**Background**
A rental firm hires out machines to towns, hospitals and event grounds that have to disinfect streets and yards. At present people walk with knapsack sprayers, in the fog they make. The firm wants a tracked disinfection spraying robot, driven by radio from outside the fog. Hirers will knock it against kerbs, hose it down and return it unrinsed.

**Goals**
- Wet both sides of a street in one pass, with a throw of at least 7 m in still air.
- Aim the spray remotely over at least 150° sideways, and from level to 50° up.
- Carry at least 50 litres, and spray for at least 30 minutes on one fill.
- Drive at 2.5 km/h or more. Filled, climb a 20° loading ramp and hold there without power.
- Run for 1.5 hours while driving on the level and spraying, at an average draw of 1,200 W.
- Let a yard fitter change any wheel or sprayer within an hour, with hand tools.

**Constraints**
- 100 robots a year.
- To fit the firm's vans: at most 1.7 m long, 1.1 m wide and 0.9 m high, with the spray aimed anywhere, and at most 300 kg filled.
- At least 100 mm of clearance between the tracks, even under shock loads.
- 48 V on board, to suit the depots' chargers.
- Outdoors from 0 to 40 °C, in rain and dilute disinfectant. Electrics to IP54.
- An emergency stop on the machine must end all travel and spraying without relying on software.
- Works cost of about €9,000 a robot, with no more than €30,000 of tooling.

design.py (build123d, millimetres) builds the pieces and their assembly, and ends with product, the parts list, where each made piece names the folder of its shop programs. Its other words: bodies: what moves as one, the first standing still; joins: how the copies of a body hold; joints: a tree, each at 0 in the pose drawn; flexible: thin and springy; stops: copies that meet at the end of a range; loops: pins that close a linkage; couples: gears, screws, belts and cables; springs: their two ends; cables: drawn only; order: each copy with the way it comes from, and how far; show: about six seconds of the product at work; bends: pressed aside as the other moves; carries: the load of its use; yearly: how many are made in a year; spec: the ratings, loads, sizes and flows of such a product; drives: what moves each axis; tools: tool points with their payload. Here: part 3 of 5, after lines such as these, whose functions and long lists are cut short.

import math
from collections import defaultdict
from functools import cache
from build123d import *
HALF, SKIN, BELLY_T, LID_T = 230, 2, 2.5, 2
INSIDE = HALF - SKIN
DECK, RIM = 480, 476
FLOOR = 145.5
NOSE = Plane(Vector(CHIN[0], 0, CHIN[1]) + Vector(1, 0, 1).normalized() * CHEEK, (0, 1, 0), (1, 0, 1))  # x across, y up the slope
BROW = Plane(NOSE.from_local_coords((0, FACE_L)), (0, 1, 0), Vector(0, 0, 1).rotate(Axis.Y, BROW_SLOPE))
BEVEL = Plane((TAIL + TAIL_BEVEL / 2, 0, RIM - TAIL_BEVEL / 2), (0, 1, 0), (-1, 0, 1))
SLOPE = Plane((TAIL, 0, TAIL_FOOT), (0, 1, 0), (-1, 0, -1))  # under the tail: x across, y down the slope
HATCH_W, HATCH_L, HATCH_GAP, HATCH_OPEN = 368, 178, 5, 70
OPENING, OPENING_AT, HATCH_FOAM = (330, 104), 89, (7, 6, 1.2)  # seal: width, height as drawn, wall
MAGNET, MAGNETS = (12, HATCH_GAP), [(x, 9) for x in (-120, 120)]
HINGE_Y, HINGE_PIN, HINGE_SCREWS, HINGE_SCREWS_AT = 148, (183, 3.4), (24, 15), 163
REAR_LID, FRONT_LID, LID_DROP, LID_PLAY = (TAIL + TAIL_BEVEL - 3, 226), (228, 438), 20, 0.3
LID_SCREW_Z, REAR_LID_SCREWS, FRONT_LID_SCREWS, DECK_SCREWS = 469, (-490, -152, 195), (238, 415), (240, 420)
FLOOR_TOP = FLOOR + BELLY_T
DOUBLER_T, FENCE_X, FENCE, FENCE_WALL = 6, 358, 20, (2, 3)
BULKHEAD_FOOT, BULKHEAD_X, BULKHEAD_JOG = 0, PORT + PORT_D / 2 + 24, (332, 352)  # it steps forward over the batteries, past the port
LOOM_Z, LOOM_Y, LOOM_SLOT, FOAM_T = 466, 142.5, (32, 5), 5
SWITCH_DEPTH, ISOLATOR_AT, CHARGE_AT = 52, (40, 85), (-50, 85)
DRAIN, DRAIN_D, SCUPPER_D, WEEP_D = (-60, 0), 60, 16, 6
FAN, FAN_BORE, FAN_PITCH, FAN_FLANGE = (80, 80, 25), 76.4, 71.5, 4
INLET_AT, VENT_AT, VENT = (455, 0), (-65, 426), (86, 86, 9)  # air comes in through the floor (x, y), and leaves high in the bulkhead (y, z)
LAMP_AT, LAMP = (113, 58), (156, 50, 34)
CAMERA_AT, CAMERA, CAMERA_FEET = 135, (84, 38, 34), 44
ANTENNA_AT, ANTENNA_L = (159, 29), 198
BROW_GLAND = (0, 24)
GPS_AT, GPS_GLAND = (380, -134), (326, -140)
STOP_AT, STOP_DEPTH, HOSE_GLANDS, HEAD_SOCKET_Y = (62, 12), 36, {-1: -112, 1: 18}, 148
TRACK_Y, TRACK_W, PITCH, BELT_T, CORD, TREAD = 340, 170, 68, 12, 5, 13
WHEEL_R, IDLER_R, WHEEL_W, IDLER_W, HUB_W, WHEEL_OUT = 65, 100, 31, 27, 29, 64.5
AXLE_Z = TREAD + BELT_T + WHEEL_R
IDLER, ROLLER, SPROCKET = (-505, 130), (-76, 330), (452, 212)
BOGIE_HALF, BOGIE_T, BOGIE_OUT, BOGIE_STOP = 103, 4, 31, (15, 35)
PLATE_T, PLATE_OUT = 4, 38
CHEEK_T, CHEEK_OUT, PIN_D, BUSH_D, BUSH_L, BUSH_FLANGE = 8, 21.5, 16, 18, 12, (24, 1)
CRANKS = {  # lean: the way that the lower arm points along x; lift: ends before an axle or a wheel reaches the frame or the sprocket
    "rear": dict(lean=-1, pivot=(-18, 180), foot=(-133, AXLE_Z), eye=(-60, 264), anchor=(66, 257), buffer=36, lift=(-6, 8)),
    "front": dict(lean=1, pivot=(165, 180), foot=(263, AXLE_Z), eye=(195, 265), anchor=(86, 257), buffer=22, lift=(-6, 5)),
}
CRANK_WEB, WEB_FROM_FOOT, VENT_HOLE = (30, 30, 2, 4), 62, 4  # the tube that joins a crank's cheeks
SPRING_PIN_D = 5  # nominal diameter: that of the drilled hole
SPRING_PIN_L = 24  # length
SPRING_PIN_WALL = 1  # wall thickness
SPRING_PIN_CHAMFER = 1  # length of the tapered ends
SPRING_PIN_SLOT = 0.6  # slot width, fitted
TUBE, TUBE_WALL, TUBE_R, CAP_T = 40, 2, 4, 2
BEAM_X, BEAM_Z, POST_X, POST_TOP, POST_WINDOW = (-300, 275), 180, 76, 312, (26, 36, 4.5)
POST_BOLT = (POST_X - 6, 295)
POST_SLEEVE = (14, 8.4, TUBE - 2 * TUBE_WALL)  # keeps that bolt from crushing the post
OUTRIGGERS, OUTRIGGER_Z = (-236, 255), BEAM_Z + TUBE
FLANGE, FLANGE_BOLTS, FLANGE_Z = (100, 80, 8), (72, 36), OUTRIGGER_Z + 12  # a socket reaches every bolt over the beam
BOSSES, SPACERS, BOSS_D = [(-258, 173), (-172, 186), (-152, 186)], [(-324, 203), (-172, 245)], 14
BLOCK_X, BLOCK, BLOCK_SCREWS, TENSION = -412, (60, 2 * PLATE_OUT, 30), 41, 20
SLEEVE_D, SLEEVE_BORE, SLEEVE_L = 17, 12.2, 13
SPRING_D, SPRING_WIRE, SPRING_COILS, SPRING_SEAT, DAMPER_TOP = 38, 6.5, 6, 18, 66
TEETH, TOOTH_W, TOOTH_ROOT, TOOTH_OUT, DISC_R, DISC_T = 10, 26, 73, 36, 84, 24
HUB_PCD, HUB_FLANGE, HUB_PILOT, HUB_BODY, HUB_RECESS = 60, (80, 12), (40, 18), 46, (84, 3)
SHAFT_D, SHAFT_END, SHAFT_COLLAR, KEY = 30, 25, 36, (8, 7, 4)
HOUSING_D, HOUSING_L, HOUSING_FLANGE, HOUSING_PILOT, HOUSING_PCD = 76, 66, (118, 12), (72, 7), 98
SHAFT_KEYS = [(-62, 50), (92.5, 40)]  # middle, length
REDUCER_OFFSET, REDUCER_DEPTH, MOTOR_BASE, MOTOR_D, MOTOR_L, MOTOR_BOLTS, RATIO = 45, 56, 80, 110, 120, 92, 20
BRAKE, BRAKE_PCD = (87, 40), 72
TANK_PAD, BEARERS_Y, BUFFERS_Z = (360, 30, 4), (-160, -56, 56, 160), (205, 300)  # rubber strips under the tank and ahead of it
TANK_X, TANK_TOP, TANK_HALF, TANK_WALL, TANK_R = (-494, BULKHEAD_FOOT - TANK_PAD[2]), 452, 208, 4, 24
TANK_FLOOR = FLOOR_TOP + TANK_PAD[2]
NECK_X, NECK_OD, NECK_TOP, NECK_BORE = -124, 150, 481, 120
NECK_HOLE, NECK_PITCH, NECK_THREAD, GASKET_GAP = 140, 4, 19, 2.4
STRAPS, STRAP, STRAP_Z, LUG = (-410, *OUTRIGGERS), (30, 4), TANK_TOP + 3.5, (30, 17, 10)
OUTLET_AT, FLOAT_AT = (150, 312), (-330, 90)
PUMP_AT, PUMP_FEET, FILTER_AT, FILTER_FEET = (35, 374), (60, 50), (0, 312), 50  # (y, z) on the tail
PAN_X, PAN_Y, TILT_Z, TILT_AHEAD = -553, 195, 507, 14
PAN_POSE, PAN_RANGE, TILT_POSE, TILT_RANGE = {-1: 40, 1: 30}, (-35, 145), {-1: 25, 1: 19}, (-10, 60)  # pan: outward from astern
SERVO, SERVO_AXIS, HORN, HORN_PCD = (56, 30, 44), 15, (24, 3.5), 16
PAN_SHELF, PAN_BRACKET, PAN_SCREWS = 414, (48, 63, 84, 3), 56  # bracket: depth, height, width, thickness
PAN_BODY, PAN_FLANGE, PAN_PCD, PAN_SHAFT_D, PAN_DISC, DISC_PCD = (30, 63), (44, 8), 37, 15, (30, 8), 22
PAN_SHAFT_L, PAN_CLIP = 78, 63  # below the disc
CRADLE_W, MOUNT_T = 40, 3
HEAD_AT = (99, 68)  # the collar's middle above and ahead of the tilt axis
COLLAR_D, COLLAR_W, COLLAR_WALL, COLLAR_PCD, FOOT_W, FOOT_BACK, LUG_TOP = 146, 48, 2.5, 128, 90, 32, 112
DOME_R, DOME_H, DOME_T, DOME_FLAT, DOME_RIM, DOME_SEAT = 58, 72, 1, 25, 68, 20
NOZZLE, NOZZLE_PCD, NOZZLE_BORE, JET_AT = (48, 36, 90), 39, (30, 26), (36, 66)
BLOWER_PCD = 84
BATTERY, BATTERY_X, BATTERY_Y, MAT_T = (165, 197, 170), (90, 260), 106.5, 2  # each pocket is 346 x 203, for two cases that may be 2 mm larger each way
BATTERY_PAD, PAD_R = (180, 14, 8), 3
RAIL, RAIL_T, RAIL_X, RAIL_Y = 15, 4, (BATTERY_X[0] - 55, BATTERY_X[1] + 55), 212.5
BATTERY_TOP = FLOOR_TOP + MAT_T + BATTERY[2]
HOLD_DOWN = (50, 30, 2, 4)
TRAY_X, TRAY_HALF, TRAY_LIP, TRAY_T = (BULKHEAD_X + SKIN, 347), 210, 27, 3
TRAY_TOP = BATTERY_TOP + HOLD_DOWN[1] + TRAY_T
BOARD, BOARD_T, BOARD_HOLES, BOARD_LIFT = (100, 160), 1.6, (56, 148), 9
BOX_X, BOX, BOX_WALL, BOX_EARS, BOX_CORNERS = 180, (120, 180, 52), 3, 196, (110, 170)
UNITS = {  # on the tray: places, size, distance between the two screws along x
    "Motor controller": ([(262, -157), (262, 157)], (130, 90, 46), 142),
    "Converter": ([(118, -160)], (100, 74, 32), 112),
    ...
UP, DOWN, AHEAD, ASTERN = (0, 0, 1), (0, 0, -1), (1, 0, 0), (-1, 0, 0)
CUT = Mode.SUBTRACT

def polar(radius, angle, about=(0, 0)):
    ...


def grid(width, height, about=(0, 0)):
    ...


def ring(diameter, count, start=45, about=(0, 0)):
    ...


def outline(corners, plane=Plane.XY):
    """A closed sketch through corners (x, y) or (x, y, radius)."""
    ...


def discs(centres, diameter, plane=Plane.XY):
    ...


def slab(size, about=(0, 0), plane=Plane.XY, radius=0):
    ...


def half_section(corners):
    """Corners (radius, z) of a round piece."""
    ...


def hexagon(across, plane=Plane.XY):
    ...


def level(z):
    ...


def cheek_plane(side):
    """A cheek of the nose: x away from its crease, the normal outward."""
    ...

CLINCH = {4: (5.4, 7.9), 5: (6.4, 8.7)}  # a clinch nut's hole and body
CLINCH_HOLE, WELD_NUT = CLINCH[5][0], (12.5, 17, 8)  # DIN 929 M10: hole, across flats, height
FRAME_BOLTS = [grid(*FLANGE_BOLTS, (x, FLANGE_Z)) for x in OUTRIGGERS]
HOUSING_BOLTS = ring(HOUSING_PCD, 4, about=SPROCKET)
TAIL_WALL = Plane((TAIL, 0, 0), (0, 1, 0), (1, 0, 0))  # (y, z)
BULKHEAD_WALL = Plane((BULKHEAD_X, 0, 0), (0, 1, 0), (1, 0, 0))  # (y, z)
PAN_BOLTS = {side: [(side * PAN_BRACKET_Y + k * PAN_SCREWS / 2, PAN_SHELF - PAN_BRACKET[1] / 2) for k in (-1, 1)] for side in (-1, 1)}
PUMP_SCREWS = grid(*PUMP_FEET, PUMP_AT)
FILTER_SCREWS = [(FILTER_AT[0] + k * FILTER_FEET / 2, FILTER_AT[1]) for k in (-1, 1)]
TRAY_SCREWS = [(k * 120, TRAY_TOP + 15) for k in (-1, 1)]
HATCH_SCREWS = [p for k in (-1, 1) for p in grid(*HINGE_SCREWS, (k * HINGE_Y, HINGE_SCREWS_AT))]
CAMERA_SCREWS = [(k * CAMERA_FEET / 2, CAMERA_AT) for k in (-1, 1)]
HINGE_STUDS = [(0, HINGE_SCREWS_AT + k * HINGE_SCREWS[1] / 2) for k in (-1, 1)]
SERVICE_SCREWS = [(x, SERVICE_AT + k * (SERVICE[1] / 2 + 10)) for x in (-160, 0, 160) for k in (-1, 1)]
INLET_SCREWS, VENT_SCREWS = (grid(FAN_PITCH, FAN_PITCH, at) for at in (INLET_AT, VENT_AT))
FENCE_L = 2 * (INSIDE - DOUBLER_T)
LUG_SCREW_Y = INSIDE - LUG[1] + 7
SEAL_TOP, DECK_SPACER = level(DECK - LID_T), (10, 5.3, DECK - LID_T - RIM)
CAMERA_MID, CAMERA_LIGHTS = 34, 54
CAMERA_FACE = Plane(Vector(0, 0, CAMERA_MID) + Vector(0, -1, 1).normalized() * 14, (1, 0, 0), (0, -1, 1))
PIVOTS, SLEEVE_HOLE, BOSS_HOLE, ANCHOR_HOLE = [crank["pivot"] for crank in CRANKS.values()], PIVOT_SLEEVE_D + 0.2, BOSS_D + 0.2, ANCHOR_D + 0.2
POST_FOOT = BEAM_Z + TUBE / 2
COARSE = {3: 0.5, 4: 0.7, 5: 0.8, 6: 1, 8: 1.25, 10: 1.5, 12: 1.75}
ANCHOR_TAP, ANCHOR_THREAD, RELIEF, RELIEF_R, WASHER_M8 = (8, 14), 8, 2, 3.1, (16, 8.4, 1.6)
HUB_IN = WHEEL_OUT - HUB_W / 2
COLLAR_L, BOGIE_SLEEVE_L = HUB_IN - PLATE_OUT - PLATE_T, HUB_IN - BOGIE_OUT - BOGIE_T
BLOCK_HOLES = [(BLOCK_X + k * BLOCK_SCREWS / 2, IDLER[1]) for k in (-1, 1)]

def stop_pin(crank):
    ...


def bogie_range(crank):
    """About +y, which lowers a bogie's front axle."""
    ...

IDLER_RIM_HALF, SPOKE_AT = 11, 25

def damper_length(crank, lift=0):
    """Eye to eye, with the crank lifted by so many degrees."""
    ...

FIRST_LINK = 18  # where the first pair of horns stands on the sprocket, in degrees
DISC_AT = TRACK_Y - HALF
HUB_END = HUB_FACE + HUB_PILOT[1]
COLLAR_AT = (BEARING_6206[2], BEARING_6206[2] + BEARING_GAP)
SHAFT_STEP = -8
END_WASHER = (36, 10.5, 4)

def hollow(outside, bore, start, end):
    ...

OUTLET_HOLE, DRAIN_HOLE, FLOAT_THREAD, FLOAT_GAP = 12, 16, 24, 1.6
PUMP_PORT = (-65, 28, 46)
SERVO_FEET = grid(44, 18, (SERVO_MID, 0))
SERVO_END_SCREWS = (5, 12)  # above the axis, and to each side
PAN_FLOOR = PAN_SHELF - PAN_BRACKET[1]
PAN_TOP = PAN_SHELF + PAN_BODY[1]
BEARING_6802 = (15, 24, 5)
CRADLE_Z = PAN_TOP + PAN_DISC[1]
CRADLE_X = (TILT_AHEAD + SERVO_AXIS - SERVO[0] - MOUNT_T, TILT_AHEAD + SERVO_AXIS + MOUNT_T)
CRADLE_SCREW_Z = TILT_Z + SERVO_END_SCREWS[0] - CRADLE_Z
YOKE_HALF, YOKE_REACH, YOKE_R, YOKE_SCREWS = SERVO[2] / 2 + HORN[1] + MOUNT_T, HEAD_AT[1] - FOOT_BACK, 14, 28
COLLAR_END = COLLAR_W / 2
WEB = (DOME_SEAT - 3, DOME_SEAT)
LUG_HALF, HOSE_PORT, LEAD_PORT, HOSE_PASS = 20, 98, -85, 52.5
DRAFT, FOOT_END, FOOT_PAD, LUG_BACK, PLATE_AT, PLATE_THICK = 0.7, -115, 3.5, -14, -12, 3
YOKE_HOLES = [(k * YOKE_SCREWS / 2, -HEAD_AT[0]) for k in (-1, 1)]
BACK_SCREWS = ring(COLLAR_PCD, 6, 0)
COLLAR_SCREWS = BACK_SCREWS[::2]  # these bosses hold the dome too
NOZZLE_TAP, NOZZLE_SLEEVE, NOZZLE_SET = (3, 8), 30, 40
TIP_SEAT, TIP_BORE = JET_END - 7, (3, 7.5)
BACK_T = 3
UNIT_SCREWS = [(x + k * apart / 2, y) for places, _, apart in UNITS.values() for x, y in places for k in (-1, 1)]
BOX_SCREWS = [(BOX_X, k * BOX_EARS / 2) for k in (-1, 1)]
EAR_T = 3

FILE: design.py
@cache
def make_stop_head():
    with BuildPart() as head:
        revolve(half_section([(0, 9), (9, 9), (9, 20), (20, 20, 1.5), (20, 35, 9.5), (0, 35)]), Axis.Z)
    return head.part


@cache
def make_isolator():
    with BuildPart() as switch:
        extrude(slab((50, 50), radius=8), -30)
        extrude(discs([(0, 0)], 22), 16)
        extrude(slab((20, 7), radius=2), 36)
        extrude(discs([(-13, 0), (13, 0)], 10), -46)
    return switch.part


@cache
def make_charge_socket():
    with BuildPart() as socket:
        revolve(half_section([(0, -22), (11, -22), (11, 0), (14, 0), (14, 3), (10.5, 3), (10.5, 13), (9, 13), (9, 2), (0, 2)]), Axis.Z)
    return socket.part


HEAD_SOCKET, HEAD_PLUG = (-12, 3, 11), 27  # along the axis from the bevel: the socket's back, shoulder and mouth, and the plug's end


@cache
def make_head_socket():
    back, shoulder, mouth = HEAD_SOCKET
    with BuildPart() as socket:
        extrude(discs([(0, 0)], 16, level(back)), mouth - back)  # M16 x 1.5 on both sides
        extrude(hexagon(19), shoulder)
        extrude(discs([(0, 0)], 12, level(mouth)), -7, mode=CUT)
    return socket.part


@cache
def make_head_plug():
    _, shoulder, mouth = HEAD_SOCKET
    with BuildPart() as plug:
        revolve(half_section([(0, mouth - 6), (5.9, mouth - 6), (5.9, mouth + 1), (8, mouth + 1), (8, shoulder), (10, shoulder), (10, mouth + 4), (8, mouth + 5), (6.5, HEAD_PLUG), (0, HEAD_PLUG)]), Axis.Z)
    return plug.part


FAN_HUB, FAN_STRUT, FAN_BLADES = 35, 3, 7


@cache
def make_fan_frame():
    """Air comes in at z = 0."""
    with BuildPart() as case:
        for z in (0, FAN[2] - FAN_FLANGE):
            extrude(slab(FAN, plane=level(z), radius=3.5), FAN_FLANGE)
        extrude(discs([(0, 0)], FAN[0] - 0.4), FAN[2])
        extrude(discs([(0, 0)], FAN_BORE), FAN[2], mode=CUT)
        extrude(discs([(0, 0)], FAN_HUB, level(FAN[2])), -FAN_STRUT)
        for turn in (0, 90):
            extrude(Rot(0, 0, turn) * slab((FAN_BORE + 1, 4), plane=level(FAN[2])), -FAN_STRUT)
        extrude(discs([(0, 0)], 8, level(FAN[2])), -18)  # the rotor's bearing
        extrude(discs(grid(FAN_PITCH, FAN_PITCH), 4.3), FAN[2], mode=CUT)
    return case.part


@cache
def make_fan_rotor():
    top = FAN[2] - FAN_STRUT - 0.4
    with BuildPart() as rotor:
        extrude(discs([(0, 0)], FAN_HUB, level(1)), top - 1)
        for k in range(FAN_BLADES):
            turn = 360 / FAN_BLADES * k
            extrude(Rot(0, 0, turn) * outline([(-7, 3), (-5.5, 3), (7, top - 2), (5.5, top - 2)], Plane.YZ.offset(15)), FAN_BORE / 2 - 17, dir=polar(1, turn))
        extrude(discs([(0, 0)], 8.1, level(FAN[2])), -18.1, mode=CUT)
    return rotor.part


VENT_PAD = 3


@cache
def make_vent_filter():
    """Louvres that shed water toward -y, over a filter mat that is left out."""
    window = FAN_PITCH - 10
    with BuildPart() as guard:
        extrude(slab(VENT, radius=5), VENT[2])
        extrude(discs([(0, 0)], FAN_BORE), VENT[2] - 5, mode=CUT)
        for y in range(-30, 25, 9):
            extrude(outline([(y + 4, VENT[2] - 6), (y + 10.5, VENT[2] - 6), (y + 5.5, VENT[2]), (y - 1, VENT[2])], Plane.YZ), window / 2 - 1, both=True, mode=CUT)
        extrude(discs(grid(FAN_PITCH, FAN_PITCH), 8.5, level(VENT_PAD)), VENT[2], mode=CUT)
        extrude(discs(grid(FAN_PITCH, FAN_PITCH), 4.5), VENT_PAD, mode=CUT)
    return guard.part


# ---------------------------------------------------------------- standard parts
HEADS = {  # diameter or width across flats, height, key
    "ISO4762": {3: (5.5, 3, 2.5), 4: (7, 4, 3), 6: (10, 6, 5), 8: (13, 8, 6), 10: (16, 10, 8)},
    "ISO7380": {3: (5.7, 1.65, 2), 4: (7.6, 2.2, 2.5), 5: (9.5, 2.75, 3), 6: (10.5, 3.3, 4), 8: (14, 4.4, 5), 10: (17.5, 5.5, 6)},
    "ISO4017": {8: (13, 5.3, 0), 10: (16, 6.4, 0), 12: (18, 7.5, 0)},
    "TAPPING": {2.9: (5.6, 2.4, 2), 4.2: (8, 3.1, 2.5)},
}
NUTS = {"ISO10511": {4: (7, 3.2, 5), 8: (13, 6.8, 9.2), 12: (18, 10.8, 14.4)}, "ISO4035": {8: (13, 4, 4), 12: (18, 6, 6), 16: (24, 6, 6), 22: (27, 6, 6), 24: (30, 6, 6)}}


@cache
def make_screw(standard, d, length):
    across, height, key = HEADS[standard][d]
    with BuildPart() as screw:
        if standard == "ISO4017":
            extrude(hexagon(across), height)
        else:
            crown = [(across / 2, 0.9 * height), (across / 2 - 0.1 * height, height)] if standard == "ISO4762" else [(across / 2, 0.2 * height), (across * 0.4, 0.65 * height), (key * 0.66, height)]
            revolve(half_section([(0, 0), (across / 2, 0), *crown, (0, height)]), Axis.Z)
            extrude(hexagon(key, level(height)), -0.55 * height, mode=CUT)
        revolve(half_section([(0, 0), (0, -length), (d * 0.4, -length), (d / 2, d * 0.1 - length), (d / 2, 0)]), Axis.Z)
    return screw.part


@cache
def make_set_screw(length):
    with BuildPart() as screw:
        revolve(half_section([(0, 0), (0, -length), (1.5, -length), (2, 0.5 - length), (2, 0)]), Axis.Z)
        extrude(hexagon(2), -1.8, mode=CUT)
    return screw.part


def make_spring_pin_pin():
    with BuildPart() as pin:
        with Locations((0, 0, -SPRING_PIN_L / 2)):
            Cylinder(SPRING_PIN_D / 2, SPRING_PIN_L)
            chamfer(pin.edges().filter_by(GeomType.CIRCLE), SPRING_PIN_CHAMFER, 0.5 * SPRING_PIN_WALL)
            Cylinder(SPRING_PIN_D / 2 - SPRING_PIN_WALL, SPRING_PIN_L, mode=Mode.SUBTRACT)
        with Locations((0, -SPRING_PIN_D / 2, -SPRING_PIN_L / 2)):
            Box(SPRING_PIN_SLOT, SPRING_PIN_D, SPRING_PIN_L, mode=Mode.SUBTRACT)
    return pin.part


@cache
def make_nut(standard, d):
    across, flats, height = NUTS[standard][d]
    with BuildPart() as nut:
        extrude(hexagon(across), flats)
        if height > flats:
            revolve(half_section([(0, flats), (across * 0.47, flats), (across * 0.4, height), (0, height)]), Axis.Z)
        extrude(discs([(0, 0)], d), height, mode=CUT)
    return nut.part


@cache
def make_clinch_nut(d):
    shank, body = CLINCH[d]
    with BuildPart() as nut:
        revolve(half_section([(d / 2, -0.9), (shank / 2, -0.9), (shank / 2, 0), (body / 2, 0), (body / 2, 2), (d / 2, 2)]), Axis.Z)
    return nut.part


@cache
def make_weld_nut():
    with BuildPart() as nut:
        extrude(hexagon(WELD_NUT[1]), WELD_NUT[2])
        extrude(discs([(0, 0)], WELD_NUT[0] - 0.1), -1.15)
        extrude(discs([(0, 0)], 10), WELD_NUT[2], both=True, mode=CUT)
    return nut.part


@cache
def make_ring(outside, bore, width):
    with BuildPart() as part:
        revolve(hollow(outside, bore, 0, width), Axis.Z)
    return part.part


def make_inner_ring(bearing):
    return make_ring(round(bearing[0] + 0.32 * (bearing[1] - bearing[0]), 1), bearing[0], bearing[2])


def make_outer_ring(bearing):
    return make_ring(bearing[1], round(bearing[0] + 0.32 * (bearing[1] - bearing[0]), 1) + 0.6, bearing[2])


@cache
def make_bush():
    """Sold oversize for an H7 seat."""
    bore, seat, rim, tip = PIN_D / 2, BUSH_D / 2 + 0.02, BUSH_FLANGE[0] / 2, BUSH_FLANGE[1] - BUSH_L
    with BuildPart() as bush:
        revolve(half_section([(bore, tip), (seat - 0.46, tip), (seat, tip + 0.8), (seat, 0), (rim, 0), (rim, BUSH_FLANGE[1]), (bore, BUSH_FLANGE[1])]), Axis.Z)
    return bush.part


@cache
def make_circlip(outside, bore, thick):
    with BuildPart() as clip:
        revolve(hollow(outside, bore, 0, thick), Axis.Z, 325)
    return clip.part


@cache
def make_gland(d):
    across, height = d + 3, 13 + 0.75 * d
    with BuildPart() as gland:
        extrude(hexagon(across), 3.5)
        revolve(half_section([(0, -8), (d / 2, -8), (d / 2, 5.5), (d / 2 + 2.4, 5.5), (d / 2 + 2.4, height - 6), (d / 2, height), (0, height)]), Axis.Z)
        extrude(discs([(0, 0)], d - 5.5), height, both=True, mode=CUT)
    return gland.part


# ---------------------------------------------------------------- where each copy goes, in the order of assembly
PLACES, BODIES, JOINS, JOINTS, ORDER = defaultdict(list), defaultdict(list, hull=[]), [], [], []
COUPLES, LOOPS, STOPS, SPRINGS, BENDS, DRIVES, TOOLS = [], [], [], [], [], [], []
SIDES = {-1: "right", 1: "left"}
HERE = Location()
FLIP = Rot(180, 0, 0)


def frame(origin, axis, across=None):
    return Location(Plane(origin=origin, x_dir=across, z_dir=axis) if across is not None else Plane(origin=origin, z_dir=axis))


def way_of(place, way=UP):
    return [round(v, 5) for v in (Location(place.wrapped.Transformation()) * Pos(*way)).position - place.position]


def spot(place, *point):
    return [round(v, 2) for v in (place * Pos(*point)).position]


def copy(piece, place=HERE, body="hull"):
    PLACES[piece].append(place)
    BODIES[body].append(name := f"{piece}-{len(PLACES[piece])}")
    return name


def put(steps, names, way=None, travel=60, **words):
    steps.append({"put": names, **({"from": list(way), "travel": travel} if way is not None else {}), **words})
    return names


def fit(steps, piece, place=HERE, body="hull", way=None, travel=60, **words):
    """One copy in a step of its own; the first of a group only lies down."""
    return put(steps, [copy(piece, place, body)], way if steps else None, travel, **words)[0]


def drive_in(steps, piece, places, body="hull", travel=40):
    """Screws, nuts and bushes, each along its own axis."""
    names, batches = [copy(piece, place, body) for place in places], defaultdict(list)
    for name, place in zip(names, places):
        batches[tuple(way_of(place))].append(name)
    for way, batch in batches.items():
        put(steps, batch, way, travel)
    return names


def mount(steps, name, group, way=None, travel=60, **words):
    """What was built aside goes in as one."""
    steps.append({"group": name, "steps": group})
    put(steps, ["@" + name], way, travel, **words)


def join(how, piece, *others):
    JOINS.extend([piece, other, how] for other in others)


def joint(name, kind, on, at, axis, **words):
    JOINTS.append({"name": name, "type": kind, "on": on, "moves": name, "at": list(at), "axis": list(axis), **words})


def bearing(steps, piece, place, inner_body, outer_body, way):
    return put(steps, [copy(piece + " inner ring", place, inner_body), copy(piece + " outer ring", place, outer_body)], way)


def on_plane(plane, points, lift=0, inward=False):
    return [Location(plane) * Pos(*p, lift) * (FLIP if inward else HERE) for p in points]


def across(side, point, y, inward=False):
    """On an axis across the robot, y out from its middle."""
    return frame((point[0], side * y, point[1]), (0, -side if inward else side, 0), AHEAD)


def lane(side, point, out):
    """On an axis across a track, facing away from the track's middle."""
    return across(side, point, TRACK_Y + out, out < 0)


def back_nut(piece, place, clear=14):
    """A nut behind a wall of the hull: down through the open deck, along the middle, and onto its thread."""
    x, y, _ = spot(place, 0, 0, -SKIN - clear)
    moves = [Vector(way_of(place, DOWN)) * clear, (0, -y, 0), (-x / 2, 0, 0), (0, 0, 250)] if x > 0 else [Vector(way_of(place, DOWN)) * clear, (90, 0, 0), (0, 0, 150)]
    fit(ORDER, piece, place * Pos(0, 0, -SKIN) * FLIP, path=[list(move) for move in moves if any(move)])


def gland(d, place):
    drive_in(ORDER, f"Gland M{d}", [place])
    back_nut(f"Gland nut M{d}", place)


def clinched(steps, name, piece, place, nuts, way=None, travel=60, d=5):
    group = []
    sheet = fit(group, piece, place)
    join("press", sheet, *drive_in(group, f"Clinch nut M{d}", nuts, travel=15))
    mount(steps, name, group, way, travel)
    return sheet


def build_hull():
    steps = []
    belly = clinched(steps, "belly", "Belly", HERE, on_plane(SLOPE, SERVICE_SCREWS, -BELLY_T, True))
    sides, doublers = [], []
    for side, name in SIDES.items():
        nuts = [across(side, (x, LID_SCREW_Z), INSIDE, True) for x in REAR_LID_SCREWS + FRONT_LID_SCREWS]
        wall = clinched(steps, f"{name} side", "Hull side", Pos(0, side * (HALF - SKIN / 2), 0), nuts, (0, side, 0), 60)
        rear, front = (fit(steps, piece, Pos(0, side * (INSIDE - DOUBLER_T / 2), 0), way=(0, -side, 0)) for piece in ("Rear doubler", "Front doubler"))
        lugs = [fit(steps, "Strap lug", Location((x, side * (INSIDE - LUG[1] / 2), STRAP_Z), (0, 0, 90 - 90 * side)), way=(0, -side, 0)) for x in STRAPS]
        join("weld", wall, belly, rear, front, *lugs)
        join("weld", belly, rear, front)
        for doubler, lug, bolts in zip((rear, front), lugs[1:], FRAME_BOLTS):
            join("weld", doubler, lug, *drive_in(steps, "Weld nut", [across(side, p, INSIDE - DOUBLER_T, True) for p in bolts]))
        sides.append(wall)
        doublers.append(front)
    join("weld", fit(steps, "Cross member", frame((FENCE_X, -FENCE_L / 2, FLOOR_TOP + FENCE / 2), (0, 1, 0), AHEAD), way=UP, travel=340), belly, *doublers)
    join("weld", belly, *[fit(steps, "Battery rail", Pos(0, k * RAIL_Y, FLOOR_TOP), path=[[0, -30 * k, 0], [0, 0, 340]]) for k in (-1, 1)], fit(steps, "Battery keel", Pos(0, 0, FLOOR_TOP), way=UP, travel=340))
    group = []
    bulkhead = fit(group, "Bulkhead")
    join("press", bulkhead, *drive_in(group, "Clinch nut M5", on_plane(BULKHEAD_WALL, TRAY_SCREWS, inward=True), travel=15))
    join("press", bulkhead, *drive_in(group, "Clinch nut M4", on_plane(BULKHEAD_WALL, VENT_SCREWS, SKIN), travel=15))
    mount(steps, "bulkhead", group, UP, 340)
    join("weld", bulkhead, belly, *sides)
    join("weld", fit(steps, "Tail", way=ASTERN), belly, *sides)
    panel = fit(steps, "Switch panel", way=NOSE.y_dir, travel=300)
    grip = fit(steps, "Grip wall", Location(NOSE), way=NOSE.z_dir)
    join("weld", belly, panel, grip)
    nose = clinched(steps, "nose", "Nose", HERE, [frame((DECK_SCREWS[1], 0, RIM - SKIN), DOWN)], NOSE.z_dir, 100)
    join("weld", nose, belly, *sides)
    join("weld", grip, panel, nose)
    mount(ORDER, "hull", steps)
    return nose


def wheel(steps, side, name, kind, centre, out, on, last=False):
    """A trade wheel with its two bearings, between a collar and a lock nut."""
    place, group = lane(side, centre, out * WHEEL_OUT), []
    body, tyre = put(group, [copy(f"{kind} centre", place * Rot(0, 0, SPOKE_AT), name), copy(f"{kind} tyre", place, name)])
    first = bearing(group, "Wheel bearing", place * Pos(0, 0, SLEEVE_L / 2), on, name, way_of(place))
    fit(group, "Distance sleeve", place * Pos(0, 0, -SLEEVE_L / 2), on, way_of(place, DOWN))
    second = bearing(group, "Wheel bearing", place * FLIP * Pos(0, 0, SLEEVE_L / 2), on, name, way_of(place, DOWN))
    join("press", body, first[1], second[1])
    inner, length = {ROLLER: ("Axle collar", COLLAR_L), IDLER: ("Idler collar", COLLAR_L)}.get(centre, ("Bogie sleeve", BOGIE_SLEEVE_L))
    drive_in(steps, inner, [lane(side, centre, out * (HUB_IN - length))], on, 80)
    mount(steps, name, group, way_of(place), 80)
    drive_in(steps, "Axle collar", [lane(side, centre, out * (HUB_IN + HUB_W))], on)
    drive_in(steps, "Lock nut M12", [lane(side, centre, out * (HUB_IN + HUB_W + COLLAR_L))], on)
    joint(name, "hinge", on, spot(place, 0, 0, 0), (0, 1, 0))
    return tyre


def build_crank(steps, side, which, sleeve):
    crank, name = CRANKS[which], f"{SIDES[side]} {which}"
    arm, damper, rod, title = f"{name} crank", f"{name} damper", f"{name} damper rod", which.capitalize()
    outward, middle = (0, side, 0), side * TRACK_Y
    pivot, foot, eye, anchor = (Vector(crank[k][0], middle, crank[k][1]) for k in ("pivot", "foot", "eye", "anchor"))
    along = (eye - anchor).normalized()
    place = frame(anchor, along, Vector(0, 1, 0).cross(along))
    parts = [("damper body", place, damper), ("damper rod", place, rod), ("spring", place * Pos(0, 0, SPRING_SEAT), damper), ("buffer", place * Pos(0, 0, damper_length(crank) - SPRING_SEAT), rod)]
    case, piston, spring, buffer = put(steps, [copy(f"{title} {part}", at, body) for part, at, body in parts], path=[list(along * 22), [0, side * 120, 0]])
    drive_in(steps, "Anchor pin", [lane(side, crank["anchor"], 0)], travel=100)
    drive_in(steps, "Washer M8", [lane(side, crank["anchor"], -TUBE / 2)])
    drive_in(steps, "Lock nut M8", [lane(side, crank["anchor"], -TUBE / 2 - WASHER_M8[2])])
    fit(steps, "Damper pin", lane(side, crank["eye"], 0), arm, outward, 80)
    fork, downward = [], (foot - pivot).normalized()
    web = fit(fork, "Crank web", frame(foot - downward * WEB_FROM_FOOT, outward, downward), arm)
    cheeks = {k: fit(fork, f"{title} crank cheek", Pos(0, middle + side * k * (CHEEK_OUT + CHEEK_T / 2), 0), arm, (0, side * k, 0)) for k in (-1, 1)}
    join("weld", web, *cheeks.values())
    for k, cheek in cheeks.items():
        bushes = [lane(side, crank["pivot"], k * CHEEK_OUT) * FLIP, lane(side, crank["foot"], k * (CHEEK_OUT + CHEEK_T))]
        join("press", cheek, *drive_in(fork, "Pivot bush", bushes, arm, 20))
    mount(steps, f"{name} fork", fork, DOWN, 250)
    pin = fit(steps, "Crank pin", lane(side, crank["pivot"], 0), way=outward, travel=100)
    join("press", fit(steps, "Cross pin", Pos(pivot) * Pos(0, 0, SPRING_PIN_L / 2), way=DOWN, travel=40), pin, sleeve)
    drive_in(steps, "Button screw M8x16", [lane(side, crank["eye"], k * (CHEEK_OUT + CHEEK_T)) for k in (-1, 1)], arm, 20)
    joint(arm, "hinge", "hull", pivot, (0, -crank["lean"], 0), range=list(crank["lift"]))
    joint(damper, "hinge", "hull", anchor, (0, 1, 0))
    joint(rod, "slide", damper, eye, along)
    LOOPS.append({"between": [rod, arm], "at": list(eye), "axis": [0, 1, 0]})
    SPRINGS.append({"copy": spring, "from": [damper, list(anchor + along * SPRING_SEAT)], "to": [rod, list(eye - along * SPRING_SEAT)]})
    BENDS.append([buffer, case])
    STOPS.extend({"joint": arm, "at": end, "between": [piston, case]} for end in crank["lift"])
    return cheek

def build_bogie(steps, side, which, cheek):
    crank, name = CRANKS[which], f"{SIDES[side]} {which} bogie"
    foot, outward = crank["foot"], (0, side, 0)
    axles = [(foot[0] + k * BOGIE_HALF, AXLE_Z) for k in (-1, 1)]
    fit(steps, "Bogie pin", lane(side, foot, 0), name, outward, 100)
    pin = fit(steps, "Stop pin", lane(side, stop_pin(crank), 0), name, outward, 100)
    for k in (-1, 1):
        fit(steps, "Bogie plate", Location((foot[0], side * (TRACK_Y + k * (BOGIE_OUT + BOGIE_T / 2)), AXLE_Z), (0, 0, 90 - 90 * crank["lean"])), name, (0, side * k, 0), 100)
        drive_in(steps, "Button screw M8x16", [lane(side, foot, k * (BOGIE_OUT + BOGIE_T))], name)
        if k < 0:
            drive_in(steps, "Bogie axle", [lane(side, axle, 0) for axle in axles], name, 220)
    joint(name, "hinge", f"{SIDES[side]} {which} crank", (foot[0], side * TRACK_Y, AXLE_Z), (0, 1, 0), range=bogie_range(crank), holds_by="load")  # it rocks freely, and the ground sets it
    STOPS.extend({"joint": name, "at": end, "between": [pin, cheek]} for end in bogie_range(crank))
    return [(f"{SIDES[side]} {which} wheel {'AB'[n]}", "Wheel", axle, name) for n, axle in enumerate(axles)]


def plate_screws(steps, side, out):
    for piece, centres in (("Button screw M6x16", BOSSES[:1] + SPACERS), ("Boss screw", BOSSES[1:]), ("Button screw M8x16", BLOCK_HOLES), ("Button screw M10x20", [CRANKS["rear"]["pivot"]])):
        drive_in(steps, piece, [lane(side, centre, out * (PLATE_OUT + PLATE_T)) for centre in centres], travel=24)


def build_track_frame(side):
    """Built on the bench with its inner wheels, bolted to the hull, and only then closed by the rear plate."""
    name, outward, middle, steps, welded = SIDES[side], (0, side, 0), side * TRACK_Y, [], []
    beam = fit(welded, "Beam", Pos(0, middle, 0))
    join("weld", beam, *drive_in(welded, "Frame boss", [lane(side, centre, 0) for centre in BOSSES], travel=80))
    sleeves = drive_in(welded, "Pivot sleeve", [lane(side, centre, 0) for centre in PIVOTS], travel=60)
    join("weld", beam, *sleeves)
    join("weld", beam, fit(welded, "Tube cap", frame((BEAM_X[1], middle, BEAM_Z), AHEAD, UP), way=AHEAD))
    post = fit(welded, "Post", Pos(POST_X, middle, POST_FOOT), way=UP)
    join("weld", post, fit(welded, "Post sleeve", across(side, POST_BOLT, TRACK_Y - POST_SLEEVE[2] / 2), way=UP))
    join("weld", post, beam, fit(welded, "Tube cap", Pos(POST_X, middle, POST_TOP), way=UP))
    for x in OUTRIGGERS:
        outrigger = fit(welded, "Outrigger", across(side, (x, OUTRIGGER_Z), HALF + FLANGE[2]), way=UP)
        flange = fit(welded, "Frame flange", frame((x, side * HALF, FLANGE_Z), outward, (-side, 0, 0)), way=(0, -side, 0))
        join("weld", outrigger, beam, flange, fit(welded, "Tube cap", lane(side, (x, OUTRIGGER_Z), TUBE / 2 - CAP_T), way=outward))
    mount(steps, f"{name} beam", welded)
    drive_in(steps, "Post bolt", [lane(side, POST_BOLT, TUBE / 2)], travel=60)
    drive_in(steps, "Lock nut M8", [lane(side, POST_BOLT, -TUBE / 2)])
    cheeks = {which: build_crank(steps, side, which, sleeve) for which, sleeve in zip(CRANKS, sleeves)}
    inner = fit(steps, "Inner plate", Pos(0, middle - side * (PLATE_OUT + PLATE_T / 2), 0), way=DOWN, travel=280)
    slider, screw, group = f"{name} tensioner", f"{name} tension screw", []
    head = frame((BLOCK_X + BLOCK[0] / 2, middle, IDLER[1]), AHEAD, UP)
    fit(group, "Tension block", Pos(BLOCK_X, middle, IDLER[1]))
    bolt = fit(group, "Tension screw", head, screw, AHEAD, 170)
    for k in (0, 1):
        drive_in(group, "Thin nut M12", [head * Pos(0, 0, -BLOCK[0] - 0.2 - 6 * k) * FLIP], screw, 110)
    axle = fit(group, "Idler axle", lane(side, IDLER, 0), slider, ASTERN)
    mount(steps, slider, group, outward, 220)
    drive_in(steps, "Plate spacer", [lane(side, centre, 0) for centre in SPACERS], travel=100)
    plate_screws(steps, side, -1)
    drive_in(steps, "Roller axle", [lane(side, ROLLER, 0)], travel=220)
    joint(screw, "hinge", "hull", spot(head, 0, 0, 0), AHEAD, range=[round(k * TENSION / COARSE[12] * 360) for k in (-1, 1)], holds_by=[bolt, axle])  # its thread locks itself; once set, the wheel nuts carry the track's pull
    joint(slider, "slide", "hull", (IDLER[0], middle, IDLER[1]), AHEAD, range=[-TENSION, TENSION])
    COUPLES.append({"follows": slider, "drive": screw, "ratio": -COARSE[12] / 360, "between": [axle, bolt]})
    STOPS.extend({"joint": slider, "at": end, "between": [axle, inner]} for end in (-TENSION, TENSION))
    axles = [(f"{name} idler", "Idler", IDLER, slider), (f"{name} top roller", "Wheel", ROLLER, "hull")]
    for which in CRANKS:
        axles += build_bogie(steps, side, which, cheeks[which])
    tyres = {f"{title} inner": wheel(steps, side, f"{title} inner", kind, centre, -1, on) for title, kind, centre, on in axles}
    mount(ORDER, f"{name} track frame", steps, outward, 250)
    put(ORDER, [copy("Bolt M10x25", across(side, p, HALF + FLANGE[2])) for p in FRAME_BOLTS[0] + FRAME_BOLTS[1]], outward, 250)
    fit(ORDER, "Rear plate", Pos(0, middle + side * (PLATE_OUT + PLATE_T / 2), 0), way=outward, travel=100)
    plate_screws(ORDER, side, 1)
    return axles, tyres


def shaft_frame(side):
    phase = polar(1, FIRST_LINK + 180 / TEETH)
    return frame((SPROCKET[0], side * HALF, SPROCKET[1]), (0, side, 0), (phase[0], 0, phase[1]))


def motor_frame(side):
    return Location((SPROCKET[0] - REDUCER_OFFSET, side * (INSIDE - DOUBLER_T - REDUCER_DEPTH), SPROCKET[1] + MOTOR_BASE), (0, 0, 90 - 90 * side))


def build_drive(side):
    name, outward, shaft_at, motor_at, steps = SIDES[side], (0, side, 0), shaft_frame(side), motor_frame(side), []
    axis, rotor = f"{name} sprocket", f"{name} motor"
    _, output, pinion = put(steps, [copy("Reducer case", Pos(SPROCKET[0], motor_at.position.Y, SPROCKET[1])), copy("Reducer output", shaft_at * Pos(0, 0, SHAFT_STEP - REDUCER_DEPTH), axis), copy("Reducer input", motor_at, rotor)])
    motor = put(steps, [copy("Motor stator", motor_at), copy("Motor rotor", motor_at, rotor)], UP)
    drive_in(steps, "Cap screw M8x20", [motor_at * Pos(*p, 10) for p in grid(MOTOR_BOLTS, MOTOR_BOLTS)], travel=140)
    put(steps, [copy("Brake body", motor_at * Pos(0, 0, MOTOR_L)), copy("Brake disc", motor_at * Pos(0, 0, MOTOR_L), rotor)], UP)
    drive_in(steps, "Cap screw M4x50", [motor_at * Pos(*p, MOTOR_L + BRAKE[1]) for p in ring(BRAKE_PCD, 3, 90)], travel=60)
    mount(ORDER, f"{name} gear motor", steps, path=[[0, -side * 20, 0], [0, 0, 16.5], [-160, 0, 0], [0, 0, 340]])
    core, steps = [], []
    shaft = fit(core, "Drive shaft", shaft_at, axis)
    near = bearing(core, "Drive bearing", shaft_at, axis, "hull", (0, -side, 0))
    far = bearing(core, "Drive bearing", shaft_at * Pos(0, 0, COLLAR_AT[1]), axis, "hull", outward)
    join("press", shaft, near[0], far[0])
    housing = fit(steps, "Bearing housing", across(side, SPROCKET, HALF))
    mount(steps, f"{name} drive shaft", core, (0, -side, 0), 130)
    join("press", housing, near[1], far[1])
    join("snap", housing, fit(steps, "Bore circlip", shaft_at * Pos(0, 0, -2), way=(0, -side, 0), travel=120))
    join("press", housing, fit(steps, "Shaft seal", shaft_at * Pos(0, 0, HOUSING_L) * FLIP, way=outward, travel=70))
    for piece, (middle, _) in zip(("Long key", "Short key"), SHAFT_KEYS):
        fit(steps, piece, shaft_at * frame((SHAFT_END / 2 - KEY[2], 0, middle), AHEAD, UP), axis, way_of(shaft_at, AHEAD))
    mount(ORDER, f"{name} output", steps, outward, 130)
    drive_in(ORDER, "Cap screw M8x35", [across(side, p, HALF + HOUSING_FLANGE[1]) for p in HOUSING_BOLTS], travel=70)
    joint(axis, "hinge", "hull", spot(shaft_at, 0, 0, DISC_AT), (0, 1, 0))
    joint(rotor, "hinge", "hull", spot(motor_at, 0, 0, 0), UP)
    COUPLES.append({"follows": rotor, "drive": axis, "ratio": RATIO, "between": [pinion, output], "unit": True})
    DRIVES.append({"joint": axis, "by": motor, "rated": 70, "peak": 180, "speed": 450, "brake": True})


def close_track(side, axles, tyres):
    name, outward, shaft_at, steps = SIDES[side], (0, side, 0), shaft_frame(side), []
    axis = f"{name} sprocket"
    fit(steps, "Sprocket hub", shaft_at, axis)
    sprocket = fit(steps, "Sprocket", shaft_at * Pos(0, 0, DISC_AT), axis, outward)
    drive_in(steps, "Sprocket ring", [shaft_at * Pos(0, 0, DISC_AT + DISC_T / 2 - HUB_RECESS[1])], axis)
    drive_in(steps, "Cap screw M6x35", [shaft_at * Pos(*p, DISC_AT + DISC_T / 2) for p in ring(HUB_PCD, 6, 0)], axis, 50)
    track = fit(steps, "Track", Pos(0, side * TRACK_Y, 0), in_place="wound")  # endless: laid round the sprocket, and pushed on with it while the tensioner is slack
    mount(ORDER, axis, steps, outward, 220)
    drive_in(ORDER, "End washer", [shaft_at * Pos(0, 0, HUB_END)], axis)
    drive_in(ORDER, "Shaft screw", [shaft_at * Pos(0, 0, HUB_END + END_WASHER[2])], axis)
    fit(ORDER, "Front plate", Pos(0, side * (TRACK_Y + PLATE_OUT + PLATE_T / 2), 0), way=outward, travel=100)
    drive_in(ORDER, "Button screw M8x16", [lane(side, crank["anchor"], PLATE_OUT + PLATE_T) for crank in CRANKS.values()])
    drive_in(ORDER, "Button screw M10x20", [lane(side, CRANKS["front"]["pivot"], PLATE_OUT + PLATE_T)])
    tyres |= {f"{title} outer": wheel(ORDER, side, f"{title} outer", kind, centre, 1, on) for title, kind, centre, on in axles}
    for title, tyre in tyres.items():
        COUPLES.append({"follows": title, "drive": axis, "between": [tyre, sprocket], "belt": track})


def pan_frame(side):
    return Location((PAN_X, side * PAN_Y, 0), (0, 0, 180 - side * PAN_POSE[side]))


def tilt_frame(side):
    aim = polar(1, TILT_POSE[side])
    return pan_frame(side) * frame((TILT_AHEAD, 0, TILT_Z), (aim[0], 0, aim[1]), (0, 1, 0))


def head_frame(side):
    return tilt_frame(side) * Pos(0, *HEAD_AT)


def build_pan(side):
    name, shelf, shaft_at, steps, spindle = f"{SIDES[side]} pan", Pos(PAN_X, side * PAN_Y, PAN_SHELF), pan_frame(side) * Pos(0, 0, PAN_TOP), [], []
    servo_at = Location((PAN_X, side * PAN_Y, PAN_FLOOR + PAN_BRACKET[3] + SERVO[2] / 2), (0, 0, 90 * side))
    housing = fit(spindle, "Pan housing", shelf)
    lower = bearing(spindle, "Pan bearing", shelf, name, "hull", DOWN)
    upper = bearing(spindle, "Pan bearing", shelf * Pos(0, 0, PAN_BODY[1] - BEARING_6802[2]), name, "hull", UP)
    shaft = fit(spindle, "Pan shaft", shaft_at, name, UP, 90)
    join("press", housing, lower[1], upper[1])
    join("press", shaft, lower[0], upper[0])
    join("snap", shaft, fit(spindle, "Shaft circlip", shaft_at * Pos(0, 0, -PAN_CLIP - 1), name, DOWN, 30))
    clinched(steps, f"{name} bracket", f"{SIDES[side].capitalize()} pan bracket", shelf, on_plane(TAIL_WALL, PAN_BOLTS[side], SKIN + PAN_BRACKET[3]))
    servo = put(steps, [copy("Pan servo case", servo_at), copy("Pan servo output", pan_frame(side) * Pos(0, 0, servo_at.position.Z), name)], AHEAD)
    drive_in(steps, "Button screw M3x8", [servo_at * Pos(*p, -SERVO[2] / 2 - PAN_BRACKET[3]) * FLIP for p in SERVO_FEET])
    mount(steps, f"{name} spindle", spindle, UP)
    drive_in(steps, "Cap screw M3x12", [shelf * Pos(*p, PAN_FLANGE[1]) for p in ring(PAN_PCD, 4)], travel=70)
    mount(ORDER, name, steps, path=[[0, 0, -50], [110, 0, 0], [0, -side * 40, 0], [0, 0, 200]])
    drive_in(ORDER, "Button screw M5x8", on_plane(TAIL_WALL, PAN_BOLTS[side], inward=True))
    joint(name, "hinge", "hull", (PAN_X, side * PAN_Y, PAN_TOP), (0, 0, -side), range=[end - PAN_POSE[side] for end in PAN_RANGE])
    DRIVES.append({"joint": name, "by": servo, "rated": 4, "peak": 12, "speed": 40})


def socket_frame(side):
    return Location(BEVEL) * Pos(side * HEAD_SOCKET_Y, 0)


def build_plumbing():
    wall, steps = TAIL_WALL.offset(SKIN), []
    pump_at = Location(wall) * Pos(*PUMP_AT)
    for y in HOSE_GLANDS.values():
        gland(12, Location(BEVEL) * Pos(y, 0))
    for side in SIDES:
        drive_in(ORDER, "Head socket", [socket_frame(side)])
        back_nut("Gland nut M16", socket_frame(side))
    fit(steps, "Pump", pump_at)
    fit(steps, "Spray valve", pump_at * frame(PUMP_PORT, (0, 1, 0), AHEAD), way=UP)
    mount(ORDER, "pump", steps, path=[[110, 0, 0], [0, 0, 200]])
    drive_in(ORDER, "Button screw M5x8", on_plane(TAIL_WALL, PUMP_SCREWS, inward=True))
    stop_at = Location(BEVEL) * Pos(*STOP_AT)
    put(ORDER, [copy("Stop button body", stop_at), copy("Stop button head", stop_at)], BEVEL.z_dir)
    back_nut("Panel nut", stop_at, STOP_DEPTH)
    steps, mouth = [], Pos(NECK_X, 0, NECK_TOP)
    tank = fit(steps, "Tank")
    join("weld", tank, *drive_in(steps, "Tank outlet", [frame((TANK_X[0], *OUTLET_AT), ASTERN, (0, 1, 0))]))  # spin welded
    join("weld", tank, *drive_in(steps, "Drain plug", [frame((*DRAIN, TANK_FLOOR), DOWN, AHEAD)]))  # spin welded
    neck = fit(steps, "Filler neck", mouth, way=UP)
    join("weld", tank, neck)  # spin welded
    put(steps, [copy("Float switch", Pos(*FLOAT_AT, TANK_TOP + FLOAT_GAP)), copy("Float gasket", Pos(*FLOAT_AT, TANK_TOP + FLOAT_GAP) * FLIP)], UP, 300)
    fit(steps, "Float nut", Pos(*FLOAT_AT, TANK_TOP - TANK_WALL) * FLIP, path=[[0, 0, -283], [NECK_X - FLOAT_AT[0], -FLOAT_AT[1], 0], [0, 0, 360]])
    join("rests", neck, *drive_in(steps, "Filler strainer", [mouth], travel=90))
    join("glue", "Belly-1", *drive_in(ORDER, "Tank pad", [Pos(TANK_X[1] - 40 - TANK_PAD[0] / 2, y, FLOOR_TOP) for y in BEARERS_Y], travel=340))
    join("glue", "Bulkhead-1", *drive_in(ORDER, "Tank pad", [frame((BULKHEAD_FOOT, 0, z), ASTERN, (0, 1, 0)) for z in BUFFERS_Z]))
    mount(ORDER, "tank", steps, UP, 400)
    fit(ORDER, "Line filter", Location(wall) * Pos(*FILTER_AT), path=[[20, 0, 0], [0, 0, -50], [-80, 0, -80]])  # through the service opening, where its hoses are pushed home
    drive_in(ORDER, "Button screw M5x8", on_plane(TAIL_WALL, FILTER_SCREWS, inward=True))
    drive_in(ORDER, "Service cover", [Location(SLOPE)])
    drive_in(ORDER, "Button screw M5x8", on_plane(SLOPE, SERVICE_SCREWS, LID_T))
    for k in (-1, 1):
        join("glue", "Bulkhead-1", fit(ORDER, "Loom grommet", frame((BULKHEAD_X - FOAM_T, k * LOOM_Y, 0), AHEAD, (0, 1, 0)), way=UP))
    for x in STRAPS[:2]:
        steps = []
        join("glue", fit(steps, "Tank strap", Pos(x, 0, STRAP_Z)), fit(steps, "Strap pad", Pos(x, 0, STRAP_Z - FOAM_T), way=DOWN))
        mount(ORDER, f"strap at {-x}", steps, UP)
        strap_screws(x)
    put(ORDER, [copy("Filler cap", mouth, "filler cap"), copy("Cap gasket", mouth * Pos(0, 0, GASKET_GAP) * FLIP, "filler cap")], UP)
    joint("filler cap", "screw", "hull", (NECK_X, 0, NECK_TOP), UP, pitch=NECK_PITCH, range=[0, round(360 * NECK_THREAD / NECK_PITCH)], comes_out=True)


def strap_screws(x):
    drive_in(ORDER, "Button screw M6x12", [Pos(x, side * LUG_SCREW_Y, STRAP_Z + STRAP[1]) for side in SIDES])


def antenna_frame(side):
    return Location(cheek_plane(side)) * Pos(ANTENNA_AT[1], side * ANTENNA_AT[0])


HATCH_AT = Location(NOSE) * Pos(0, 0, HATCH_GAP)
CAMERA_ON = HATCH_AT * Pos(0, CAMERA_AT, SKIN)
SWITCHES = Location(NOSE.offset(-SWITCH_DEPTH))


def build_nose(nose):
    for side in SIDES:
        place = Location(BROW) * Pos(side * LAMP_AT[0], LAMP_AT[1])
        put(ORDER, [copy("Lamp housing", place), copy("Lamp reflector", place)], BROW.z_dir)
        back_nut("Gland nut M12", place)
        drive_in(ORDER, "Antenna", [antenna_frame(side)])
        back_nut("Thin nut M8", antenna_frame(side))
    gland(12, Location(BROW) * Pos(*BROW_GLAND))
    drive_in(ORDER, "Charge socket", [SWITCHES * Pos(*CHARGE_AT)], travel=90)
    back_nut("Panel nut", SWITCHES * Pos(*CHARGE_AT), 24)
    fit(ORDER, "Isolator", SWITCHES * Pos(*ISOLATOR_AT, -SKIN), path=[list(NOSE.z_dir * -40), [-250, 0, 0], [0, 0, 250]])
    drive_in(ORDER, "Panel nut", [SWITCHES * Pos(*ISOLATOR_AT)], travel=70)
    for k in (-1, 1):
        place = Location(NOSE) * Pos(k * HINGE_Y, 0, 0)
        base, leaf = put(ORDER, [copy("Hinge base", place), copy("Hinge leaf", place, "hatch")], NOSE.z_dir)
        for at in HINGE_STUDS:
            back_nut("Lock nut M4", place * Pos(*at))
    joint("hatch", "hinge", "hull", spot(Location(NOSE), 0, *HINGE_PIN), (0, -1, 0), range=[0, HATCH_OPEN], holds_by=[leaf, base])  # 1 N m of friction against 0.4 N m of weight
    STOPS.append({"joint": "hatch", "at": HATCH_OPEN, "between": [leaf, base]})
    join("glue", nose, fit(ORDER, "Hatch seal", Location(NOSE) * Pos(0, 0, (HATCH_GAP - HATCH_FOAM[1]) / 2), way=NOSE.z_dir))
    steps = []
    hatch = fit(steps, "Hatch", HATCH_AT, "hatch")
    magnets = drive_in(steps, "Magnet", [HATCH_AT * Pos(*p) * FLIP for p in MAGNETS], "hatch")
    join("glue", hatch, *magnets)
    STOPS.append({"joint": "hatch", "at": 0, "between": [magnets[0], nose]})
    lights = [copy("Camera light", CAMERA_ON * Location(CAMERA_FACE) * Pos(k * CAMERA_LIGHTS / 2, 0), "hatch") for k in (-1, 1)]
    put(steps, [copy("Camera", CAMERA_ON, "hatch"), *lights], NOSE.z_dir)
    drive_in(steps, "Button screw M4x6", [HATCH_AT * Pos(*p) * FLIP for p in CAMERA_SCREWS], "hatch")
    mount(ORDER, "hatch", steps, NOSE.z_dir, 100)
    drive_in(ORDER, "Button screw M4x6", [HATCH_AT * Pos(*p, SKIN) for p in HATCH_SCREWS], "hatch")


def build_vents():
    """The fan takes the drives' heat out and keeps fog from getting in; at rest, 20 cm2 low and high let the charging gas out by the port."""
    inlet, outlet = Pos(*INLET_AT, FLOOR_TOP), frame((BULKHEAD_X, *VENT_AT), ASTERN, (0, -1, 0))
    by_the_deck = [[0, 0, 30], [-200, 0, 0], [0, 0, 340]]
    put(ORDER, [copy("Fan frame", inlet), copy("Fan rotor", inlet, "fan")], path=by_the_deck)
    drive_in(ORDER, "Vent filter", [frame((*INLET_AT, FLOOR), DOWN, (0, 1, 0)), outlet])
    drive_in(ORDER, "Button screw M4x16", on_plane(level(FLOOR - VENT_PAD), INLET_SCREWS, inward=True))
    for x, y in grid(FAN_PITCH, FAN_PITCH):
        fit(ORDER, "Lock nut M4", inlet * Pos(x, y, FAN_FLANGE), path=[[0, 0, 9], [x / 2, y / 2, 0], *by_the_deck])
    drive_in(ORDER, "Button screw M4x8", on_plane(BULKHEAD_WALL, VENT_SCREWS, -VENT_PAD, True))
    joint("fan", "hinge", "hull", spot(inlet, 0, 0, FAN[2] / 2), UP)


def battery_pads(x, holders):
    """8 mm foam in gaps of about 5, which takes up the cases' tolerance; drawn free, into both faces."""
    for side, holder in zip(SIDES, holders):
        join("glue", holder, fit(ORDER, "Battery pad", frame((x - BATTERY_PAD[2] / 2, side * BATTERY_Y, FLOOR_TOP + FENCE / 2), AHEAD, (0, 1, 0)), way=UP))


def build_electrics():
    join("glue", "Belly-1", *drive_in(ORDER, "Battery mat", [Pos(0, side * BATTERY_Y, FLOOR_TOP) for side in SIDES], travel=340))
    beside = (BATTERY_Y + BATTERY[1] / 2 + RAIL_Y - RAIL_T / 2 - BATTERY_PAD[2]) / 2
    for k, side in enumerate(SIDES):
        join("glue", f"Battery rail-{k + 1}", fit(ORDER, "Battery pad", across(side, (sum(BATTERY_X) / 2, FLOOR_TOP + FENCE / 2), beside), way=UP))
    battery_pads((BULKHEAD_FOOT + SKIN + BATTERY_X[0] - BATTERY[0] / 2) / 2, ["Bulkhead-1"] * 2)
    rear = [fit(ORDER, "Battery", Pos(BATTERY_X[0], side * BATTERY_Y, FLOOR_TOP + MAT_T), path=[[60, 0, 0], [0, 0, 340]]) for side in SIDES]
    battery_pads(sum(BATTERY_X) / 2, rear)
    battery_pads((BATTERY_X[1] + BATTERY[0] / 2 + FENCE_X - FENCE / 2) / 2, ["Cross member-1"] * 2)
    drive_in(ORDER, "Battery", [Pos(BATTERY_X[1], side * BATTERY_Y, FLOOR_TOP + MAT_T) for side in SIDES], travel=340)
    fit(ORDER, "Hold down", Pos(0, 0, BATTERY_TOP), way=UP, travel=170)
    drive_in(ORDER, "Crush sleeve", [Pos(x, 0, BATTERY_TOP + HOLD_DOWN[2]) for x in BATTERY_X], travel=170)
    steps, box_at = [], Pos(BOX_X, 0, TRAY_TOP)
    clinched(steps, "tray", "Electrics tray", HERE, on_plane(level(TRAY_TOP - TRAY_T), UNIT_SCREWS + BOX_SCREWS, inward=True), d=4)
    for piece, (places, _, _) in UNITS.items():
        drive_in(steps, piece, [Pos(*p, TRAY_TOP) for p in places], travel=70)
    fit(steps, "Control box", box_at, way=UP, travel=70)
    drive_in(steps, "Button screw M4x8", [Pos(*p, TRAY_TOP + EAR_T) for p in UNIT_SCREWS + BOX_SCREWS], travel=70)
    fit(steps, "Control board", box_at * Pos(0, 0, BOARD_LIFT), way=UP)
    drive_in(steps, "Tapping screw small", [box_at * Pos(*p, BOARD_LIFT + BOARD_T) for p in grid(*BOARD_HOLES)], travel=60)
    mount(ORDER, "electrics", steps, path=[[0, 0, 5], [3, 0, 0], [0, 0, 140]])
    drive_in(ORDER, "Button screw M5x8", [frame((TRAY_X[0] + TRAY_T, y, z), AHEAD) for y, z in TRAY_SCREWS], travel=14)
    drive_in(ORDER, "Battery bolt", [Pos(x, 0, TRAY_TOP) for x in BATTERY_X], travel=340)  # 3 N m: they press the batteries onto their mats
    fit(ORDER, "Box lid", box_at * Pos(0, 0, BOX[2]), way=UP)  # once the leads are plugged in
    drive_in(ORDER, "Tapping screw small", [box_at * Pos(*p, BOX[2] + BOX_WALL) for p in grid(*BOX_CORNERS)])
    fit(ORDER, "Tank strap", Pos(STRAPS[2], 0, STRAP_Z), way=UP)
    strap_screws(STRAPS[2])


def build_deck():
    clinched(ORDER, "seam strap", "Seam strap", HERE, [frame((DECK_SCREWS[0], 0, RIM - LID_T), DOWN)], UP)
    steps = []
    join("glue", fit(steps, "Rear lid"), fit(steps, "Rear seal", way=DOWN))
    mount(ORDER, "rear lid", steps, UP)
    steps = []
    lid = fit(steps, "Front lid")
    join("glue", lid, fit(steps, "Front seal", way=DOWN))
    drive_in(steps, "Deck spacer", on_plane(SEAL_TOP, [(x, 0) for x in DECK_SCREWS], inward=True))
    drive_in(steps, "Gland M12", [Pos(*GPS_GLAND, DECK)])
    drive_in(steps, "Gland nut M12", [Pos(*GPS_GLAND, DECK - LID_T) * FLIP])
    join("glue", lid, fit(steps, "GPS receiver", Pos(*GPS_AT, DECK), way=UP))  # by foam tape
    mount(ORDER, "front lid", steps, UP)
    drive_in(ORDER, "Button screw M5x12", [Pos(x, 0, DECK) for x in DECK_SCREWS])
    drive_in(ORDER, "Button screw M5x8", [across(side, (x, LID_SCREW_Z), HALF + LID_PLAY + LID_T) for side in SIDES for x in REAR_LID_SCREWS + FRONT_LID_SCREWS])


def check_valve_frame(side):
    place, way = {-1: ((-486, -128, 700), (0.5, 0.85, -0.2)), 1: ((-535, 72, 676), (-0.6, -0.75, -0.3))}[side]
    return frame(place, way)


def build_head(side):
    pan, tilt, fan = (f"{SIDES[side]} {what}" for what in ("pan", "tilt", "blower"))
    pan_at, tilt_at, at = pan_frame(side), tilt_frame(side), head_frame(side)
    ahead, astern, barrel, steps = way_of(at), way_of(at, DOWN), [], []
    dome_at = at * Pos(0, 0, DOME_SEAT)
    nozzle_at = dome_at * Pos(0, 0, DOME_H)
    servo_at = pan_at * frame((TILT_AHEAD, 0, TILT_Z), (0, -1, 0), AHEAD)
    fit(ORDER, "Tilt cradle", pan_at * Pos(0, 0, CRADLE_Z), pan, UP)
    drive_in(ORDER, "Button screw M3x8", [pan_at * Pos(*p, CRADLE_Z + MOUNT_T) for p in ring(DISC_PCD, 4)], pan)
    servo = put(ORDER, [copy("Tilt servo case", servo_at, pan), copy("Tilt servo output", tilt_at * frame((0, 0, 0), AHEAD, UP), tilt)], UP)
    drive_in(ORDER, "Button screw M3x8", [pan_at * frame((x, k * SERVO_END_SCREWS[1], CRADLE_Z + CRADLE_SCREW_Z), way) for x, way in zip(CRADLE_X, (ASTERN, AHEAD)) for k in (-1, 1)], pan, 14)
    nozzle = fit(barrel, "Nozzle", nozzle_at, tilt)
    jet = []
    join("glue", fit(jet, "Swirl jet", nozzle_at, tilt), fit(jet, "Jet tip", nozzle_at * Pos(0, 0, TIP_SEAT), tilt, ahead))
    mount(barrel, f"{SIDES[side]} jet", jet, astern, 90)
    drive_in(barrel, "Set screw M4x8", [nozzle_at * frame((0, NOZZLE_BORE[0] / 2 + 7.8, NOZZLE_SET), (0, 1, 0))], tilt)
    fit(barrel, "Dome", dome_at, tilt, astern)
    drive_in(barrel, "Button screw M3x8", [nozzle_at * Pos(*p, -DOME_T) * FLIP for p in ring(NOZZLE_PCD, 3, 90)], tilt, 90)
    collar = fit(steps, "Collar", at, tilt)
    blower = put(steps, [copy("Blower case", at * Pos(0, 0, WEB[0]), tilt), copy("Blower impeller", at * Pos(0, 0, WEB[0]), fan)], astern, 110)
    drive_in(steps, "Button screw M4x10", [at * Pos(*p, WEB[1]) for p in ring(BLOWER_PCD, 4)], tilt, 60)
    port = []
    join("glue", collar, fit(port, "Lug plate", at * Pos(0, 0, PLATE_AT), tilt))
    drive_in(port, "Hose fitting", [at * Pos(0, HOSE_PORT, PLATE_AT) * FLIP], tilt)
    drive_in(port, "Gland nut M12", [at * Pos(0, HOSE_PORT, PLATE_AT + PLATE_THICK)], tilt)
    mount(steps, f"{SIDES[side]} hose port", port, astern)
    join("snap", collar, *drive_in(steps, "Strain relief", [at * Pos(0, LEAD_PORT, COLLAR_END)], tilt))
    mount(steps, f"{SIDES[side]} barrel", barrel, ahead)
    drive_in(steps, "Tapping screw small", [dome_at * Pos(*p, DOME_T) for p in COLLAR_SCREWS], tilt)
    fit(steps, "Head back", at * Pos(0, 0, -COLLAR_END) * FLIP, tilt, astern)
    drive_in(steps, "Tapping screw small", [at * Pos(*p, -COLLAR_END - BACK_T) * FLIP for p in BACK_SCREWS], tilt)
    fit(steps, "Head bracket", tilt_at, tilt, astern)
    drive_in(steps, "Button screw M4x12", [at * Pos(*p, -FOOT_BACK - MOUNT_T) * FLIP for p in YOKE_HOLES], tilt, 70)
    put(steps, [copy("Lock nut M4", at * Pos(*p, FOOT_PAD - FOOT_BACK - 0.25), tilt) for p in YOKE_HOLES], path=[list(Vector(ahead) * 9), list(Vector(way_of(at, (0, -1, 0))) * 40)])
    mount(ORDER, f"{SIDES[side]} head", steps, ahead, 80)
    drive_in(ORDER, "Button screw M3x6", [tilt_at * frame((k * YOKE_HALF, *p), (k, 0, 0)) for k in (-1, 1) for p in ring(HORN_PCD, 4)], tilt, 14)
    drive_in(ORDER, "Head plug", [socket_frame(side)], travel=12)
    fit(ORDER, "Check valve", check_valve_frame(side), tilt, UP)  # it hangs in its hose, and only follows the head
    joint(tilt, "hinge", pan, spot(tilt_at, 0, 0, 0), way_of(tilt_at, ASTERN), range=[end - TILT_POSE[side] for end in TILT_RANGE])
    joint(fan, "hinge", tilt, spot(at, 0, 0, 0), ahead)
    DRIVES.append({"joint": tilt, "by": servo, "rated": 4, "peak": 12, "speed": 20})
    DRIVES.append({"joint": fan, "by": blower, "rated": 0.12, "peak": 0.24, "speed": 156000})
    TOOLS.append({"on": nozzle, "at": spot(nozzle_at, 0, 0, NOZZLE[2]), "payload_kg": 0})


def build_robot():
    nose = build_hull()
    for side in SIDES:
        build_drive(side)
    for side in SIDES:
        close_track(side, *build_track_frame(side))
        build_pan(side)
    build_vents()
    build_plumbing()
    build_nose(nose)
    build_electrics()
    build_deck()
    for side in SIDES:
        build_head(side)


build_robot()
